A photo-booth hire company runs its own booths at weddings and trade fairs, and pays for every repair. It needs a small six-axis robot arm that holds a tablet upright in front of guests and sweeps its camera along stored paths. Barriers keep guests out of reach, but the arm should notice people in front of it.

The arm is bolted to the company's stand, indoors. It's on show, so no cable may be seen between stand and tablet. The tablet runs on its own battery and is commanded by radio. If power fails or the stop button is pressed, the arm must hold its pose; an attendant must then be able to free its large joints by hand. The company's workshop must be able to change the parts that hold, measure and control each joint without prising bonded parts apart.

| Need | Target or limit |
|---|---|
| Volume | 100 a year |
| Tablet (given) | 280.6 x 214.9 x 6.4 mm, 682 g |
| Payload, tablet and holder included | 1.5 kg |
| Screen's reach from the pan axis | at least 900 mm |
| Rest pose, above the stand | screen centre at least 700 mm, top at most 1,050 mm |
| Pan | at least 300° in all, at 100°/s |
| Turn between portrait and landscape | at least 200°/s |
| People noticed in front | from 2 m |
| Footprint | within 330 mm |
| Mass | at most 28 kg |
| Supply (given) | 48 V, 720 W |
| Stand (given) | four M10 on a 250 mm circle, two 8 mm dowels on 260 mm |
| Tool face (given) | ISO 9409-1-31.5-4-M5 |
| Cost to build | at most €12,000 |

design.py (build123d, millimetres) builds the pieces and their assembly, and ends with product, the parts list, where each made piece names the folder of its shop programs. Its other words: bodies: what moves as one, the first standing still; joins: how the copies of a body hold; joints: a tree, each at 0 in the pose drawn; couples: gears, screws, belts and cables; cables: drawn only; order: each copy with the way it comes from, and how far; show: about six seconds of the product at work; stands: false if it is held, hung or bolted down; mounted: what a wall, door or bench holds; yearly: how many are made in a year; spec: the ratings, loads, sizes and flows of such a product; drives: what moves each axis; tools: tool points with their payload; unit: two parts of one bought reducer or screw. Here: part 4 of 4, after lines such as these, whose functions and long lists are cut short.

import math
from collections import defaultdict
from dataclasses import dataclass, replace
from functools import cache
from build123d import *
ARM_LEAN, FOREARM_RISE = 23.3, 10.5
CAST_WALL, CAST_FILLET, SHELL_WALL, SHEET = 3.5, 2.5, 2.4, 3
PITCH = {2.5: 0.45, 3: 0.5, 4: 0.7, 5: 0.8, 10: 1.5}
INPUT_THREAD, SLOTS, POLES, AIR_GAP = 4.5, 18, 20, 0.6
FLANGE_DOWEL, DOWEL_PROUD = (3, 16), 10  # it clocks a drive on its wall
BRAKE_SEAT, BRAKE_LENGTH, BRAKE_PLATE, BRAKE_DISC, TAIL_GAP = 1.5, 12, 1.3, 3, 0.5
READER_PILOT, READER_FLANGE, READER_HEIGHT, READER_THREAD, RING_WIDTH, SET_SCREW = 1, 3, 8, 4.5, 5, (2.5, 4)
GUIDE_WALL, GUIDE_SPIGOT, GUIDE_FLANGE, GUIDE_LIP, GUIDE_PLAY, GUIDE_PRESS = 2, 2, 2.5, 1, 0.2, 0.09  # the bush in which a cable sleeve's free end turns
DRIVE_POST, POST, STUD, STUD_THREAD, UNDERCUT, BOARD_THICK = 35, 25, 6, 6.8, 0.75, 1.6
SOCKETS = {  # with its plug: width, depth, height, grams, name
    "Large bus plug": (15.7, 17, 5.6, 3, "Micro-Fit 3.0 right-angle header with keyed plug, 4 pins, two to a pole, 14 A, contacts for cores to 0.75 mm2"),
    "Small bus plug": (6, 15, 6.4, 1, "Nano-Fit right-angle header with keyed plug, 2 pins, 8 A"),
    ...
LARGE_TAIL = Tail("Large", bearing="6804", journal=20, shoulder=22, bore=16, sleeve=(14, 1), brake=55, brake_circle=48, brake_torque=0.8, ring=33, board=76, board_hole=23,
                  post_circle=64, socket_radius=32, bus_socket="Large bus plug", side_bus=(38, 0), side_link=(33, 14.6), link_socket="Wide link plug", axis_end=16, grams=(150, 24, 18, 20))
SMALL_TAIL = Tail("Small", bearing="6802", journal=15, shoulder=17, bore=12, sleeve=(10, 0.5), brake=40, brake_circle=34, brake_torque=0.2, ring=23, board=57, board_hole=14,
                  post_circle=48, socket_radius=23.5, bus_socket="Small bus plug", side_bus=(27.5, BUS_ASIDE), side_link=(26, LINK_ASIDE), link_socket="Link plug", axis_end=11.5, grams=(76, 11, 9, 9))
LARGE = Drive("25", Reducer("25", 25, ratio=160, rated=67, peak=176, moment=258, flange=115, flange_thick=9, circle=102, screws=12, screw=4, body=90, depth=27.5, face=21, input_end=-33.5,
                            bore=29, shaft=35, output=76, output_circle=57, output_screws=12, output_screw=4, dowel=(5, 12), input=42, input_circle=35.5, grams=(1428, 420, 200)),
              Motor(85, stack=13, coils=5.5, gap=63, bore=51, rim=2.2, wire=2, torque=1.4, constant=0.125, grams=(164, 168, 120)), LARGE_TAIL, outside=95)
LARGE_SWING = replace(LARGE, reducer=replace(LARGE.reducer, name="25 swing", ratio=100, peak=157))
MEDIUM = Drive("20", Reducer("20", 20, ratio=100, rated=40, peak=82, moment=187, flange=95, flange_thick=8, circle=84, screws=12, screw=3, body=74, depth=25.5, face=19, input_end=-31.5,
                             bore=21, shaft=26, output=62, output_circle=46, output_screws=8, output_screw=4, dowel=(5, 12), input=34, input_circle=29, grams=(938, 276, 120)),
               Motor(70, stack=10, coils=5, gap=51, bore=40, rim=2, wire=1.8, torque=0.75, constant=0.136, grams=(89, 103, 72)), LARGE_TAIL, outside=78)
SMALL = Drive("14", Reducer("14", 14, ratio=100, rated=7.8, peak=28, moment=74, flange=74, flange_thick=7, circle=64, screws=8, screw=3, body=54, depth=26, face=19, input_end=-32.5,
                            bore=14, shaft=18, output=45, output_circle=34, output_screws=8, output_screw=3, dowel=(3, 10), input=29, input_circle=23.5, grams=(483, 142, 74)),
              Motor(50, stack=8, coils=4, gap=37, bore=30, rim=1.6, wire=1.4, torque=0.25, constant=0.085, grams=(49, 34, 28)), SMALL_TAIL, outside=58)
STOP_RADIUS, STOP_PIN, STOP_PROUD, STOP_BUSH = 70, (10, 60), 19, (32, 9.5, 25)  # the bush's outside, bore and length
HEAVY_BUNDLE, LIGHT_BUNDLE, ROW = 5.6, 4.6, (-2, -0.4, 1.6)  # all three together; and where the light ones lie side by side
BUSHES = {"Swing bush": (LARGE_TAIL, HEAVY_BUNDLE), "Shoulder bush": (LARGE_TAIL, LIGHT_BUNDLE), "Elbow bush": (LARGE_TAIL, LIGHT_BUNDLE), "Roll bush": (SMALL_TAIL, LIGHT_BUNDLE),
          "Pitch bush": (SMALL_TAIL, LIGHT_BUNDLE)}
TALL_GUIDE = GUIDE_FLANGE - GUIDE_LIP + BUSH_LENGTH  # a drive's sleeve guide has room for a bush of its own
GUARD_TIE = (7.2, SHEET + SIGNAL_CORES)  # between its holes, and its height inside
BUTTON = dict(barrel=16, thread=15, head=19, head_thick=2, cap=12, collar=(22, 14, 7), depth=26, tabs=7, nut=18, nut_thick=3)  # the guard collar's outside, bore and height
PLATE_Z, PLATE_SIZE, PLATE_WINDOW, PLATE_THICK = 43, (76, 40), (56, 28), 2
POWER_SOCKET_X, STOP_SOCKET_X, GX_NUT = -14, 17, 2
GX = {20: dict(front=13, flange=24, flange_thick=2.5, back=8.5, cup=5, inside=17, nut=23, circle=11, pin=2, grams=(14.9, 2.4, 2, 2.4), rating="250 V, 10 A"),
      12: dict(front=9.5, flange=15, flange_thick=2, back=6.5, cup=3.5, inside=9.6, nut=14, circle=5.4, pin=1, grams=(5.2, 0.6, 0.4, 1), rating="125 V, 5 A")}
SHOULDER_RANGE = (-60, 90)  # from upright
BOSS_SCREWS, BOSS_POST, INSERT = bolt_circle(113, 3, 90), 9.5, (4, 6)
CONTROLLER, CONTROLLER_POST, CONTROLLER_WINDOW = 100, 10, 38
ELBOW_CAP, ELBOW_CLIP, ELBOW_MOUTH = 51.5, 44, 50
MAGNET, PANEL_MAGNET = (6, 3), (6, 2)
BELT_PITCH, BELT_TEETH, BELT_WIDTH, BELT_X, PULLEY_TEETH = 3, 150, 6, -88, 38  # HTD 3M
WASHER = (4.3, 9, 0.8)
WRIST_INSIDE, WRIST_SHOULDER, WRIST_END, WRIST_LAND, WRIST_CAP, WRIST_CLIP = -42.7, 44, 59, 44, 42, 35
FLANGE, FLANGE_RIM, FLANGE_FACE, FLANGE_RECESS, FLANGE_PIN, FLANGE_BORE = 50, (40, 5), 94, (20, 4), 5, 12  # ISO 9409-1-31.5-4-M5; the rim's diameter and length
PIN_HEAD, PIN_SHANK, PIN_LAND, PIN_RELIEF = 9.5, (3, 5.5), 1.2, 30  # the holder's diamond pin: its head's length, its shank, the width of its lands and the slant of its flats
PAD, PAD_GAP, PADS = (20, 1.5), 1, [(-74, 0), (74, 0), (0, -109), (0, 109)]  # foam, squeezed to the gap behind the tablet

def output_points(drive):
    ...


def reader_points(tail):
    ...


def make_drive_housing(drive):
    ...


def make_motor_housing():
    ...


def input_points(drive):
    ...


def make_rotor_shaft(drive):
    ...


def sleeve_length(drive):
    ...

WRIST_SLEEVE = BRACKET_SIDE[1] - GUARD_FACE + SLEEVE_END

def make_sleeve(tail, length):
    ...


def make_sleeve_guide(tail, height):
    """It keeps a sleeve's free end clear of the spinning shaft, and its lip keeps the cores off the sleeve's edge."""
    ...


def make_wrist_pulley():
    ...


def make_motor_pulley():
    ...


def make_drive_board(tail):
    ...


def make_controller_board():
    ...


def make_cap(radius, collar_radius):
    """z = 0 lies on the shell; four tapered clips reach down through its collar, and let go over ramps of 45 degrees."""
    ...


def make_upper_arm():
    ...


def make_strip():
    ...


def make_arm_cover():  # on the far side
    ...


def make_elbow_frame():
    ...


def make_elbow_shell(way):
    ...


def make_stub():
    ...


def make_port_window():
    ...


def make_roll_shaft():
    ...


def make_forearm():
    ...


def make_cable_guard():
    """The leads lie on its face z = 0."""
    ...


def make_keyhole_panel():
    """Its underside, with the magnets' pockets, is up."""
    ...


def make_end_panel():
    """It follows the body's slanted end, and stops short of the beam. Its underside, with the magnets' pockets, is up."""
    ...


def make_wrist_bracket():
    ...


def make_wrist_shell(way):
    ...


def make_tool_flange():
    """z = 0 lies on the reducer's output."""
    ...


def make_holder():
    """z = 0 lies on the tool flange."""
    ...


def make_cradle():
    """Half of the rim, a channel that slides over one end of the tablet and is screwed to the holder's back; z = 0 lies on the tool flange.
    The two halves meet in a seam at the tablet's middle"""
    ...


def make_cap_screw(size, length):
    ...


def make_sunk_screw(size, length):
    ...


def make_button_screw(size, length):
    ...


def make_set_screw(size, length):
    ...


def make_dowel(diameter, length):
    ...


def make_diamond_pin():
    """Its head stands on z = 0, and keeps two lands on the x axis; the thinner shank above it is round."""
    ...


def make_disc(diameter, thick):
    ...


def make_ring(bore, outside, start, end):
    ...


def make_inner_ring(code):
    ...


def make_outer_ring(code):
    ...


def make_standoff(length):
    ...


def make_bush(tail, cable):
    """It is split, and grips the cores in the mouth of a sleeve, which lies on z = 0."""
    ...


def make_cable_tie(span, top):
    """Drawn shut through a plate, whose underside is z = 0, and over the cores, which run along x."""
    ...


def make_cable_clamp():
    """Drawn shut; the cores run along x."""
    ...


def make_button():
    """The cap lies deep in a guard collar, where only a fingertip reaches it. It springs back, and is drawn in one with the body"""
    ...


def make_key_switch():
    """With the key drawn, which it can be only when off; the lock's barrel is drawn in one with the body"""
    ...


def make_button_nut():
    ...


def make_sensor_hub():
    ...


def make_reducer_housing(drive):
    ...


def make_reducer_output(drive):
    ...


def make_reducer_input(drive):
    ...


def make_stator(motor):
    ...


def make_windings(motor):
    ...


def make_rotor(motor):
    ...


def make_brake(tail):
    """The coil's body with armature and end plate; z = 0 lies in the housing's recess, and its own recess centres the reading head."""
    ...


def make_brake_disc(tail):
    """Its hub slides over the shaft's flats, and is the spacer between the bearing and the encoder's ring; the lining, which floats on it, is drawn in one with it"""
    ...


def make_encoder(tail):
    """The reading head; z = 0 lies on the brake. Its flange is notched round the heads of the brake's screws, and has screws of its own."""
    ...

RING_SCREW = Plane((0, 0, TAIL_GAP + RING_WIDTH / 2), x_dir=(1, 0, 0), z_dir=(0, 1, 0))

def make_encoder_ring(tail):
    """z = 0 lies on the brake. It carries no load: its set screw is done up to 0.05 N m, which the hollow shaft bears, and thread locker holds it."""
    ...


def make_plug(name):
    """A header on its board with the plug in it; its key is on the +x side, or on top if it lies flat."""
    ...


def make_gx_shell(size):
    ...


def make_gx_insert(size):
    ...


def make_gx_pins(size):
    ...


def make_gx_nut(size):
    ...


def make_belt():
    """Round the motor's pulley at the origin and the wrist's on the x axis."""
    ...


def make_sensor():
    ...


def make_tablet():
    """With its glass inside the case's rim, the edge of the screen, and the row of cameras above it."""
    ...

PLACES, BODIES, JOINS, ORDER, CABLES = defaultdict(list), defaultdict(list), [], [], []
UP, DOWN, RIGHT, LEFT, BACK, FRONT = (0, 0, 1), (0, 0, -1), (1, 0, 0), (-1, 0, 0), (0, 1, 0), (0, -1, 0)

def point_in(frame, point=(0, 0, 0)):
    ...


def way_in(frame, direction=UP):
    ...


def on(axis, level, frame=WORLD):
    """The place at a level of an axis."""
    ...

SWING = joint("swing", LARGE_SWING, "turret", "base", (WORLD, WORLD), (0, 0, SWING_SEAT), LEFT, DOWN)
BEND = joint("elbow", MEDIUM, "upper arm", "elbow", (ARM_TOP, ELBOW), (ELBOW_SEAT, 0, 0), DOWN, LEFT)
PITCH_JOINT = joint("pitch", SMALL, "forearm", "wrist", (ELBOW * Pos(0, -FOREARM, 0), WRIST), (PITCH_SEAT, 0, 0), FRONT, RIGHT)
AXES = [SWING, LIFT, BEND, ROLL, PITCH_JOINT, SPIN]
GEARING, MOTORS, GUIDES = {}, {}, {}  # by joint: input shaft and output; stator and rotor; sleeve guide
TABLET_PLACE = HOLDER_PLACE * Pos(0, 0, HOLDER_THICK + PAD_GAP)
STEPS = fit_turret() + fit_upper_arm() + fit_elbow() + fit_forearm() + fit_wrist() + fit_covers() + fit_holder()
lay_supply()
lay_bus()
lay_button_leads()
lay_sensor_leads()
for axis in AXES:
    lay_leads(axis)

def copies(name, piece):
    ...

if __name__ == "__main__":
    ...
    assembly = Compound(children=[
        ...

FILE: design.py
        *copies("Upper arm", make_upper_arm()),  # Upper arm
        *copies("Strip", make_strip()),  # Strip
        *copies("Arm cover", make_arm_cover()),  # Arm cover
        *copies("Elbow frame", make_elbow_frame()),  # Elbow frame
        *copies("Upper elbow shell", make_elbow_shell(1)),  # Upper elbow shell
        *copies("Lower elbow shell", make_elbow_shell(-1)),  # Lower elbow shell
        *copies("Elbow cap", make_cap(ELBOW_CAP, ELBOW_CLIP)),  # Elbow cap
        *copies("Stub", make_stub()),  # Stub
        *copies("Port window", make_port_window()),  # Port window
        *copies("Roll shaft", make_roll_shaft()),  # Roll shaft
        *copies("Forearm", make_forearm()),  # Forearm
        *copies("Cable guard", make_cable_guard()),  # Cable guard
        *copies("Keyhole panel", make_keyhole_panel()),  # Keyhole panel
        *copies("End panel", make_end_panel()),  # End panel
        *copies("Wrist bracket", make_wrist_bracket()),  # Wrist bracket
        *copies("Upper wrist shell", make_wrist_shell(1)),  # Upper wrist shell
        *copies("Lower wrist shell", make_wrist_shell(-1)),  # Lower wrist shell
        *copies("Wrist cap", make_cap(WRIST_CAP, WRIST_CLIP)),  # Wrist cap
        *copies("Tool flange", make_tool_flange()),  # Tool flange
        *copies("Holder", make_holder()),  # Holder
        *copies("Cradle", make_cradle()),  # Cradle
        *copies("Wrist motor housing", make_motor_housing()),  # Wrist motor housing
        *copies("Motor pulley", make_motor_pulley()),  # Motor pulley
        *copies("Wrist pulley", make_wrist_pulley()),  # Wrist pulley
        *copies("Wrist cable sleeve", make_sleeve(SMALL_TAIL, WRIST_SLEEVE)),  # Wrist cable sleeve
        *copies("Controller board", make_controller_board()),  # Controller board
        *copies("Drive housing 25", make_drive_housing(LARGE)),  # Drive housing 25
        *copies("Rotor shaft 25", make_rotor_shaft(LARGE)),  # Rotor shaft 25
        *copies("Cable sleeve 25", make_sleeve(LARGE.tail, sleeve_length(LARGE))),  # Cable sleeve 25
        *copies("Reducer housing 25", make_reducer_housing(LARGE)),  # Reducer housing 25
        *copies("Reducer output 25", make_reducer_output(LARGE)),  # Reducer output 25
        *copies("Reducer input 25", make_reducer_input(LARGE)),  # Reducer input 25
        *copies("Reducer housing 25 swing", make_reducer_housing(LARGE_SWING)),  # Reducer housing 25 swing
        *copies("Reducer output 25 swing", make_reducer_output(LARGE_SWING)),  # Reducer output 25 swing
        *copies("Reducer input 25 swing", make_reducer_input(LARGE_SWING)),  # Reducer input 25 swing
        *copies("Stator 85", make_stator(LARGE.motor)),  # Stator 85
        *copies("Windings 85", make_windings(LARGE.motor)),  # Windings 85
        *copies("Rotor 85", make_rotor(LARGE.motor)),  # Rotor 85
        *copies("Drive housing 20", make_drive_housing(MEDIUM)),  # Drive housing 20
        *copies("Rotor shaft 20", make_rotor_shaft(MEDIUM)),  # Rotor shaft 20
        *copies("Cable sleeve 20", make_sleeve(MEDIUM.tail, sleeve_length(MEDIUM))),  # Cable sleeve 20
        *copies("Reducer housing 20", make_reducer_housing(MEDIUM)),  # Reducer housing 20
        *copies("Reducer output 20", make_reducer_output(MEDIUM)),  # Reducer output 20
        *copies("Reducer input 20", make_reducer_input(MEDIUM)),  # Reducer input 20
        *copies("Stator 70", make_stator(MEDIUM.motor)),  # Stator 70
        *copies("Windings 70", make_windings(MEDIUM.motor)),  # Windings 70
        *copies("Rotor 70", make_rotor(MEDIUM.motor)),  # Rotor 70
        *copies("Drive housing 14", make_drive_housing(SMALL)),  # Drive housing 14
        *copies("Rotor shaft 14", make_rotor_shaft(SMALL)),  # Rotor shaft 14
        *copies("Cable sleeve 14", make_sleeve(SMALL.tail, sleeve_length(SMALL))),  # Cable sleeve 14
        *copies("Reducer housing 14", make_reducer_housing(SMALL)),  # Reducer housing 14
        *copies("Reducer output 14", make_reducer_output(SMALL)),  # Reducer output 14
        *copies("Reducer input 14", make_reducer_input(SMALL)),  # Reducer input 14
        *copies("Stator 50", make_stator(SMALL.motor)),  # Stator 50
        *copies("Windings 50", make_windings(SMALL.motor)),  # Windings 50
        *copies("Rotor 50", make_rotor(SMALL.motor)),  # Rotor 50
        *copies("Large drive board", make_drive_board(LARGE_TAIL)),  # Large drive board
        *copies("Large brake", make_brake(LARGE_TAIL)),  # Large brake
        *copies("Large brake disc", make_brake_disc(LARGE_TAIL)),  # Large brake disc
        *copies("Large encoder", make_encoder(LARGE_TAIL)),  # Large encoder
        *copies("Large encoder ring", make_encoder_ring(LARGE_TAIL)),  # Large encoder ring
        *copies("Large sleeve guide", make_sleeve_guide(LARGE_TAIL, TALL_GUIDE)),  # Large sleeve guide
        *copies("Small drive board", make_drive_board(SMALL_TAIL)),  # Small drive board
        *copies("Small brake", make_brake(SMALL_TAIL)),  # Small brake
        *copies("Small brake disc", make_brake_disc(SMALL_TAIL)),  # Small brake disc
        *copies("Small encoder", make_encoder(SMALL_TAIL)),  # Small encoder
        *copies("Small encoder ring", make_encoder_ring(SMALL_TAIL)),  # Small encoder ring
        *copies("Small sleeve guide", make_sleeve_guide(SMALL_TAIL, GUIDE_FLANGE)),  # Small sleeve guide
        *copies("Roll sleeve guide", make_sleeve_guide(SMALL_TAIL, TALL_GUIDE)),  # Roll sleeve guide
        *copies("Inner ring 6802", make_inner_ring("6802")),  # Inner ring 6802
        *copies("Outer ring 6802", make_outer_ring("6802")),  # Outer ring 6802
        *copies("Inner ring 6804", make_inner_ring("6804")),  # Inner ring 6804
        *copies("Outer ring 6804", make_outer_ring("6804")),  # Outer ring 6804
        *copies("Inner ring 6708", make_inner_ring("6708")),  # Inner ring 6708
        *copies("Outer ring 6708", make_outer_ring("6708")),  # Outer ring 6708
        *copies("Inner ring 6810", make_inner_ring("6810")),  # Inner ring 6810
        *copies("Outer ring 6810", make_outer_ring("6810")),  # Outer ring 6810
        *copies("Large bus plug", make_plug("Large bus plug")),  # Large bus plug
        *copies("Small bus plug", make_plug("Small bus plug")),  # Small bus plug
        *copies("Motor plug", make_plug("Motor plug")),  # Motor plug
        *copies("Brake plug", make_plug("Brake plug")),  # Brake plug
        *copies("Signal plug", make_plug("Signal plug")),  # Signal plug
        *copies("Power plug", make_plug("Power plug")),  # Power plug
        *copies("Outlet plug", make_plug("Outlet plug")),  # Outlet plug
        *copies("Release plug", make_plug("Release plug")),  # Release plug
        *copies("Link plug", make_plug("Link plug")),  # Link plug
        *copies("Wide link plug", make_plug("Wide link plug")),  # Wide link plug
        *copies("Upright link plug", make_plug("Upright link plug")),  # Upright link plug
        *copies("Terminator", make_plug("Terminator")),  # Terminator
        *copies("Power socket", make_gx_shell(20)),  # Power socket
        *copies("Power socket insert", make_gx_insert(20)),  # Power socket insert
        *copies("Power socket pins", make_gx_pins(20)),  # Power socket pins
        *copies("Power socket nut", make_gx_nut(20)),  # Power socket nut
        *copies("Stop socket", make_gx_shell(12)),  # Stop socket
        *copies("Stop socket insert", make_gx_insert(12)),  # Stop socket insert
        *copies("Stop socket pins", make_gx_pins(12)),  # Stop socket pins
        *copies("Stop socket nut", make_gx_nut(12)),  # Stop socket nut
        *copies("Belt", make_belt()),  # Belt
        *copies("Distance sensor", make_sensor()),  # Distance sensor
        *copies("Sensor hub", make_sensor_hub()),  # Sensor hub
        *copies("Release button", make_button()),  # Release button
        *copies("Release button nut", make_button_nut()),  # Release button nut

        *copies("Key switch", make_key_switch()),  # Key switch
        *copies("Key switch nut", make_button_nut()),  # Key switch nut
        *copies("Tablet", make_tablet()),  # Tablet
        *copies("Foam pad", make_disc(*PAD)),  # Foam pad
        *copies("Stop pin", make_dowel(*STOP_PIN)),  # Stop pin
        *copies("Stop bush", make_ring(STOP_BUSH[1], STOP_BUSH[0], -STOP_BUSH[2], 0)),  # Stop bush
        *copies("Swing bush", make_bush(*BUSHES["Swing bush"])),  # Swing bush
        *copies("Shoulder bush", make_bush(*BUSHES["Shoulder bush"])),  # Shoulder bush
        *copies("Elbow bush", make_bush(*BUSHES["Elbow bush"])),  # Elbow bush
        *copies("Roll bush", make_bush(*BUSHES["Roll bush"])),  # Roll bush
        *copies("Pitch bush", make_bush(*BUSHES["Pitch bush"])),  # Pitch bush
        *copies("Guard tie", make_cable_tie(*GUARD_TIE)),  # Guard tie
        *copies("Cable clamp", make_cable_clamp()),  # Cable clamp
        *copies("Standoff M3x35", make_standoff(DRIVE_POST)),  # Standoff M3x35
        *copies("Standoff M3x25", make_standoff(POST)),  # Standoff M3x25
        *copies("Standoff M3x10", make_standoff(CONTROLLER_POST)),  # Standoff M3x10
        *copies("Beam magnet", make_disc(*MAGNET)),  # Beam magnet
        *copies("Panel magnet", make_disc(*PANEL_MAGNET)),  # Panel magnet
        *copies("Insert", make_ring(3, INSERT[0], -INSERT[1], 0)),  # Insert
        *copies("Washer M4", make_ring(*WASHER[:2], 0, WASHER[2])),  # Washer M4
        *copies("Dowel 3x10", make_dowel(*SMALL.reducer.dowel)),  # Dowel 3x10
        *copies("Dowel 3x16", make_dowel(*FLANGE_DOWEL)),  # Dowel 3x16
        *copies("Dowel 5x12", make_dowel(*LARGE.reducer.dowel)),  # Dowel 5x12
        *copies("Diamond pin", make_diamond_pin()),  # Diamond pin
        *copies("Screw M3x6", make_cap_screw(3, 6)),  # Screw M3x6
        *copies("Screw M3x8", make_cap_screw(3, 8)),  # Screw M3x8
        *copies("Screw M3x10", make_cap_screw(3, 10)),  # Screw M3x10
        *copies("Screw M3x12", make_cap_screw(3, 12)),  # Screw M3x12
        *copies("Screw M3x16", make_cap_screw(3, 16)),  # Screw M3x16
        *copies("Screw M3x18", make_cap_screw(3, 18)),  # Screw M3x18
        *copies("Screw M3x20", make_cap_screw(3, 20)),  # Screw M3x20
        *copies("Screw M4x12", make_cap_screw(4, 12)),  # Screw M4x12
        *copies("Screw M4x20", make_cap_screw(4, 20)),  # Screw M4x20
        *copies("Sunk screw M3x8", make_sunk_screw(3, 8)),  # Sunk screw M3x8
        *copies("Sunk screw M5x12", make_sunk_screw(5, 12)),  # Sunk screw M5x12
        *copies("Button screw M3x8", make_button_screw(3, 8)),  # Button screw M3x8
        *copies("Set screw M2.5x4", make_set_screw(*SET_SCREW)),  # Set screw M2.5x4
    ])


# ---------------------------------------------------------------- product
WHITE, DARK, DARK_SHEET = "white paint", "#363636 paint", "#303030 plastic"
CAST, BAR = "aluminium A356", "aluminium 6061-T6"  # the castings come from the foundry hardened to T6
MADE = {  # name: material, finish
    **dict.fromkeys(["Base", "Turret", "Upper arm", "Forearm"], (CAST, WHITE)),
    **dict.fromkeys(["Shoulder ring", "Upper elbow shell", "Lower elbow shell", "Stub", "Upper wrist shell", "Lower wrist shell"], ("ABS", WHITE)),
    **dict.fromkeys(["Shoulder cap", "Elbow cap", "Wrist cap", "Boss"], ("ABS", DARK)),
    **dict.fromkeys(["Side panel", "Service cover", "Strip", "Keyhole panel", "End panel", "Cable guard"], ("ABS", DARK_SHEET)),
    **dict.fromkeys(["Drive housing 25", "Drive housing 20", "Drive housing 14", "Wrist motor housing", "Elbow frame", "Roll shaft", "Wrist bracket", "Tool flange", "Holder",
                     "Wrist pulley", "Motor pulley"], (BAR, "aluminium")),
    **dict.fromkeys(["Rotor shaft 25", "Rotor shaft 20", "Rotor shaft 14"], ("aluminium 7075-T6", "aluminium")),
    **dict.fromkeys(["Cable sleeve 25", "Cable sleeve 20", "Cable sleeve 14", "Wrist cable sleeve"], ("aluminium 6063-T6", "aluminium")),
    **dict.fromkeys(["Large drive board", "Small drive board", "Controller board"], ("FR4", "green plastic")),
    "Arm cover": ("ABS", "white plastic"), "Cradle": ("ABS", "#8f9296 plastic"), "Socket plate": ("stainless steel 304", "stainless steel"), "Port window": ("acrylic", "#2a0d12 plastic"),
    **dict.fromkeys(["Large sleeve guide", "Small sleeve guide", "Roll sleeve guide"], ("acetal (POM)", "white plastic")),
}
STANDARDS = {"Screw": "ISO4762", "Sunk screw": "ISO10642", "Button screw": "ISO7380", "Set screw": "ISO4026", "Washer": "ISO7089"}


def unit(name, material, finish, grams, **more):
    return {"bought": name, "material": material, "finish": finish, "grams": grams, **more}


def thread(size, start, end, at=(0, 0), male=False, pitch=None):
    return {"male": male, "d": size, "pitch": pitch or PITCH[size], "from": [*at, start], "to": [*at, end]}


def drive_parts(drive):
    gear, motor = drive.reducer, drive.motor
    reducer = f"strain wave reducer, hollow unit {gear.size} with output pilot, {gear.ratio} to 1, {gear.rated} N m, tilting moment {gear.moment} N m, bore {gear.bore}, with dowel holes and two counterbores"
    frameless = f"frameless torque motor {motor.outside} x {motor.stack}, bore {motor.bore}, {motor.torque} N m, wound for 48 V with {motor.constant} N m/A"
    return {
        f"Reducer housing {gear.name}": unit(reducer, "alloy steel", "grey steel", gear.grams[0]),
        f"Reducer output {gear.name}": unit(reducer, "bearing steel", "bright steel", gear.grams[1],
                                             threads=[thread(gear.output_screw, gear.face, gear.face - 1.5 * gear.output_screw, p) for p in output_points(drive)]),
        f"Reducer input {gear.name}": unit(reducer, "alloy steel", "bright steel", gear.grams[2], threads=[thread(3, gear.input_end, gear.input_end + INPUT_THREAD, p) for p in input_points(drive)]),
        f"Stator {motor.outside}": unit(frameless, "laminated silicon steel", "steel", motor.grams[0]),
        f"Windings {motor.outside}": unit(frameless, "copper, potted", "copper", motor.grams[1]),
        f"Rotor {motor.outside}": unit(frameless, "steel ring with neodymium magnets", "nickel", motor.grams[2]),
    }


def tail_parts(tail):
    brake = f"spring-applied hollow-shaft brake {tail.brake_torque} N m, 48 V 5 W, bore {tail.journal}, {tail.brake} x {BRAKE_LENGTH}, with three M3 in its back"
    reader = f"reading head of an absolute encoder, 17 bit, counts turns without power or cell, 3.3 V, serial, aluminium body, {tail.brake} across"
    ring = f"magnetic code ring on a hub, bore {tail.journal}, {tail.ring} across"
    screw = {**thread(SET_SCREW[0], 0, 0), "from": point_in(on(RING_SCREW, tail.journal / 2)), "to": point_in(on(RING_SCREW, tail.ring / 2))}
    in_back = [thread(3, BRAKE_LENGTH, BRAKE_LENGTH - READER_THREAD, p) for p in reader_points(tail)]
    return {f"{tail.name} brake": unit(brake, "steel", "blackened steel", tail.grams[0], threads=in_back), f"{tail.name} brake disc": unit(brake, "steel with friction lining", "grey steel", tail.grams[1]),
            f"{tail.name} encoder": unit(reader, "aluminium", "aluminium", tail.grams[2]), f"{tail.name} encoder ring": unit(ring, "stainless steel", "steel", tail.grams[3], threads=[screw])}


def socket_parts(name, size):
    gx = GX[size]
    socket = f"GX aviation connector, {size} mm panel socket, 4 pins, {gx['rating']}"
    return {name: unit(socket, "zinc alloy, nickel plated", "nickel", gx["grams"][0], threads=[thread(size, 0, gx["front"], male=True, pitch=1)]),
            name + " insert": unit(socket, "phenolic", "black plastic", gx["grams"][1]), name + " pins": unit(socket, "brass, silver plated", "brass", gx["grams"][2]),
            name + " nut": unit(socket, "brass, nickel plated", "nickel", gx["grams"][3], threads=[thread(size, PLATE_THICK, PLATE_THICK + GX_NUT, pitch=1)])}


def standoff(length, grams, metal="brass"):
    return unit(f"male-female hexagon standoff M3 x {length} + {STUD}, 5.5 across flats, {metal}", metal, metal, grams,
                threads=[thread(3, -UNDERCUT, -STUD, male=True), thread(3, length, length - STUD)])


def switch_parts(name, sold_as, grams):
    size = BUTTON["barrel"]
    return {name: unit(sold_as, "stainless steel", "stainless steel", grams, threads=[thread(size, 0, -BUTTON["thread"], male=True, pitch=1)]),
            name + " nut": unit(sold_as, "brass, nickel plated", "nickel", 2, threads=[thread(size, -SHEET, -SHEET - BUTTON["nut_thick"], pitch=1)])}


BOUGHT = {
    **drive_parts(LARGE), **drive_parts(LARGE_SWING), **drive_parts(MEDIUM), **drive_parts(SMALL), **tail_parts(LARGE_TAIL), **tail_parts(SMALL_TAIL),
    **socket_parts("Power socket", 20), **socket_parts("Stop socket", 12),
    **{name: {"bought": f"{STANDARDS[kind]} {size}"} for name in PLACES for kind, _, size in [name.rpartition(" ")] if kind in STANDARDS},
    **{f"{ring} ring {code}": {"bought": f"BEARING {code}"} for code in ("6802", "6804") for ring in ("Inner", "Outer")},
    **{f"{ring} ring 6708": unit("thin section bearing 40 x 52 x 7, radial, 3.4 kN, ordered as 61808 (6808)", "bearing steel", "ground steel", grams) for ring, grams in (("Inner", 13), ("Outer", 19))},
    **{f"{ring} ring 6810": unit("thin section bearing 50 x 65 x 7, radial, 6.1 kN", "bearing steel", "ground steel", grams) for ring, grams in (("Inner", 21), ("Outer", 30))},
    **{name: unit(sold_as, "PA66 with tinned contacts", "ivory plastic", grams) for name, (*_, grams, sold_as) in SOCKETS.items()},
    **{name: {"bought": "MAGNET {}x{}".format(*size)} for name, size in (("Beam magnet", MAGNET), ("Panel magnet", PANEL_MAGNET))},
    **{f"Dowel {d}x{length}": unit(f"hardened dowel pin {d} m6 x {length}, steel, ISO 8734", "hardened steel", "ground steel", grams)
       for (d, length), grams in ((SMALL.reducer.dowel, 0.55), (FLANGE_DOWEL, 0.88), (LARGE.reducer.dowel, 1.82))},
    "Diamond pin": unit(f"diamond locating pin, head {FLANGE_PIN} g6 x {PIN_HEAD}, shank {PIN_SHANK[0]} m6 x {PIN_SHANK[1]}, hardened steel", "hardened steel", "ground steel", 1.3),
    "Standoff M3x35": standoff(DRIVE_POST, 2.5, "aluminium"), "Standoff M3x25": standoff(POST, 5.57), "Standoff M3x10": standoff(CONTROLLER_POST, 2.23), "Insert": {"bought": f"INSERT M3x{INSERT[1]}"},
    "Stop pin": unit("hardened dowel pin {} m6 x {}, steel, ISO 8734".format(*STOP_PIN), "hardened steel", "ground steel", 36.7),
    "Stop bush": unit("urethane spring bush {} x {} x {}, 90 Shore A".format(*STOP_BUSH), "urethane rubber", "black rubber", 21),
    **{name: unit(f"split rubber cable bush, for a {tail.sleeve[0] - 2 * tail.sleeve[1]:g} bore and a {cable} bundle", "rubber", "black rubber", grams)
       for (name, (tail, cable)), grams in zip(BUSHES.items(), (1.2, 1.3, 1.3, 0.7, 0.7))},
    "Guard tie": unit("cable tie 2.5 x 100, nylon, 80 N", "pa66", "black plastic", 0.3, flexible=True),
    "Cable clamp": unit(f"screw-mount cable clamp with a hinged, latching top, nylon, for a {HEAVY_BUNDLE} bundle", "pa66", "black plastic", 0.4),
    "Foam pad": unit("self-adhesive foam pad {} x {}".format(*PAD), "foam", "black rubber", 0.15),
    **switch_parts("Release button", "brake release push button with guard collar and nut, 16 mm, momentary, 48 V DC 1 A", 17),
    **switch_parts("Key switch", "key switch with nut, 16 mm, off and on, key free only when off, 48 V DC 1 A", 20),
    "Sensor hub": unit("I2C splitter, two keyed JST GH sockets and a lead with plug, 3.3 V", "PC", "black plastic", 3),
    "Belt": unit(f"timing belt round-tooth {BELT_PITCH} mm, {BELT_WIDTH} wide, endless, {BELT_TEETH * BELT_PITCH} long, {BELT_TEETH} teeth", "rubber", "black rubber", 6, flexible=True),
    "Distance sensor": unit("time-of-flight distance sensor, 4 m, 3.3 V, I2C with a settable address, 14 x 9", "PC", "black plastic", 2),
    "Tablet": unit("tablet computer, 12.9 inch", "aluminium", "#0b0b0e plastic", 682, prop=True),
}
MOTION = {
    "swing": ((-170, 170), 120), "shoulder": ([a + ARM_LEAN for a in SHOULDER_RANGE], 100), "elbow": ([a - ARM_LEAN + FOREARM_RISE for a in (-80, 60)], 120),
    "roll": ((-170, 170), 180), "pitch": ([a - FOREARM_RISE for a in (-100, 100)], 180), "spin": ((-180, 180), 240),
}
TORQUES = {j.name: {"rated": j.drive.reducer.rated, "peak": j.drive.reducer.peak} for j in AXES} | {"swing": {"rated": 40, "peak": 82}}


def hinge(name, carrier, moved, place, direction, **more):
    return {"name": name, "type": "hinge", "on": carrier, "moves": moved, "at": point_in(place), "axis": direction, **more}


def hinges(j):
    """The axis itself and what turns fast in its drive."""
    direction = way_in(j.seat, DOWN if j in (SWING, BEND) else UP)
    links = (j.driven, j.carrier) if j is SWING else (j.carrier, j.driven)
    fast = [("pitch pulley", j.seat)] * (j is PITCH_JOINT) + [(j.rotor, j.tail)]
    return [hinge(j.name, *links, j.seat, direction, range=[round(a, 1) for a in MOTION[j.name][0]]), *(hinge(body, j.carrier, body, place, direction) for body, place in fast)]


product = {
    "name": "Six-axis tablet arm",
    "yearly": 100,
    "pieces": {name: {"folder": name.lower().replace(" ", "_"), "material": material, "finish": finish} for name, (material, finish) in MADE.items()} | BOUGHT,
    "bodies": {"base": BODIES["base"], **BODIES},
    # Glue is retaining compound only where metal sits in metal: stators, rotors, bearing rings and sleeves. Windows, distance sensors and all magnets are set in two-part epoxy
    # for plastics, which has no solvent and leaves acrylic, PC and ABS whole; flat pieces lie on acrylic adhesive film. Screws and standoffs that hold metal or a board go in with
    # medium thread locker; those that hold a plastic piece have a dry nylon patch instead.
    "joins": JOINS,
    "joints": [entry for j in AXES for entry in hinges(j)],
    "couples": [*({"follows": "pitch pulley" if j is PITCH_JOINT else j.rotor, "drive": j.name, "ratio": j.drive.reducer.ratio * (1 if j is SWING else -1), "between": GEARING[j.name], "unit": True} for j in AXES),
                {"follows": "pitch rotor", "drive": "pitch pulley", "between": ["Motor pulley-1", "Wrist pulley-1"], "belt": "Belt-1"}],
    # Rated and peak are the reducers', and at the swing those to which its current is limited; at 55 % efficiency the motors give 77 (swing), 123 (shoulder), 41 (elbow) and
    # 13.7 N m without a pause. Level and loaded, the shoulder holds 67 N m and needs 15 more to reach its speed in half a second; its brake holds 128 N m by the ratio alone,
    # and about 195 with the gear's friction. Each encoder's zero is set with the joint's marks facing each other.
    "drives": [{"joint": j.name, "by": MOTORS[j.name], **TORQUES[j.name], "speed": MOTION[j.name][1], "brake": True} for j in AXES],
    "tools": [{"on": "Tool flange-1", "at": point_in(TABLET_PLACE), "payload_kg": 1.5}],
    # Supply: 48 V, 15 A from an outside unit with a braking resistor, through the GX20 socket (two pins to a pole) and 1.5 mm2 cores to the controller's XT30 and its 15 A fuse.
    #   The controller holds the arm to 720 W: an axis has its peak torque below its top speed, and not all axes have it at once.
    # BUS, 48 V, for the bridges only: through a soft-start switch of three P-MOSFETs, whose body diodes lead braking energy back to the supply even when it is off. Its two outlets
    #   have two 0.75 mm2 cores a pole, each crimped in a 7 A contact of its own in a 4-pin Micro-Fit: swing, fused 8 A, to a large board (motor 85 x 13, 12 A at its limit, 7.2 A from the bus);
    #   arm, fused 12 A, to the shoulder's large board (85 x 13, 16 A peak). Each large board fuses its outlet with 8 A, which 0.5 mm2 cores and 8 A Nano-Fit plugs bear: on to the elbow
    #   (70 x 10, 11 A peak, 6.5 A from the bus, on one contact a pole), then to the small boards of roll, pitch and spin (50 x 8, 6 A peak each). All axes at rated torque and full speed
    #   take 14.4 A: 11.2 in the arm's outlet, 6.3 past the shoulder, 3.1 past the elbow. Motors end in MR30 plugs, 15 A, 30 A peak.
    # Windings: motor currents are the phase current's crest. A bridge gives 45.6 V between two phases; at top speed the back EMF is 30 V (swing), 40.3 (shoulder), 33 (elbow),
    #   31 (roll, pitch) and 41 (spin). At 100 degrees a second and rated torque, 6.1 A, the shoulder needs 42.4 V. Gate resistors and snubbers keep the bridges' edges under 1.5 V/ns.
    # CONTROL, 48 V, 0.1 A, and BRAKES, 48 V, 0.63 A, fused 1 A: with CAN in four cores of 0.14 mm2 beside each power pair, on JST GH plugs. Each board makes its 12 V gate supply
    #   and its 3.3 V from CONTROL, reads its encoder, and switches its own 5 W brake on BRAKES. The roll's board reads the two distance sensors. Terminators end CAN at swing and spin.
    # Stop: both channels of the outside button come through the GX12 socket and feed the coils of two force-guided relays. Either one alone breaks CONTROL, BRAKES and the gates of BUS:
    #   the bridges lose their gate supply and every brake closes, whatever the processors or a turning motor do. The contacts break under 1 A, and their break contacts are read back.
    # Brake release, 48 V, 0.1 A a brake: through the break contacts of both relays, a key switch and one of three collared buttons in the service cover, on a fifth or sixth thin core
    #   to the coil of swing, shoulder or elbow alone. It feeds neither CONTROL nor BRAKES; with the key drawn a stuck button does nothing, and with the key on the arm won't start.
    #   The key also lays 3.3 ohm across the dead BUS, against which a freed shoulder sinks at about 25 degrees a second. After a power failure, the 48 V battery pack that comes with the arm feeds it through the supply socket.
    #   The same break contacts shut the switch of BUS within 3 ms, so that resistor never stays across the supply, even if the key is turned before the stop.
    # The controller makes its own 12 V (relays, stop loop) and 3.3 V (radio, CAN) ahead of the relays. The tablet runs on its own cell, and talks to it by radio. There is no fan.
    # The leads come made up, and their plugs pass the sleeves one at a time; the split bushes go in after them, and grip the cores on both sides of a joint.
    "cables": CABLES,
    "order": ORDER + STEPS,
    "show": [
        {"move": {"swing": -50, "shoulder": 40, "elbow": -15, "roll": 35, "pitch": -35, "spin": -25}, "seconds": 1.4},
        {"move": {"swing": 0, "shoulder": 60, "elbow": -5, "roll": 0, "pitch": -60, "spin": 90}, "seconds": 1.2},
        {"move": {"swing": 55, "shoulder": 15, "elbow": -45, "roll": -40, "pitch": 40, "spin": 180}, "seconds": 1.6},
        {"move": {"swing": 0, "shoulder": 0, "elbow": 0, "roll": 0, "pitch": 0, "spin": 0}, "seconds": 1.8},
    ],
    "stands": False,  # it is bolted to a stand, and guests are kept outside its reach
    "mounted": ["Base-1"],
    "spec": {"grams": 21400, "size": [None, None, 937], "volts": 48, "watts": 720, "mates": [["Base-1", "PCD 250"], ["Tool flange-1", "PCD 31.5"]]},
}
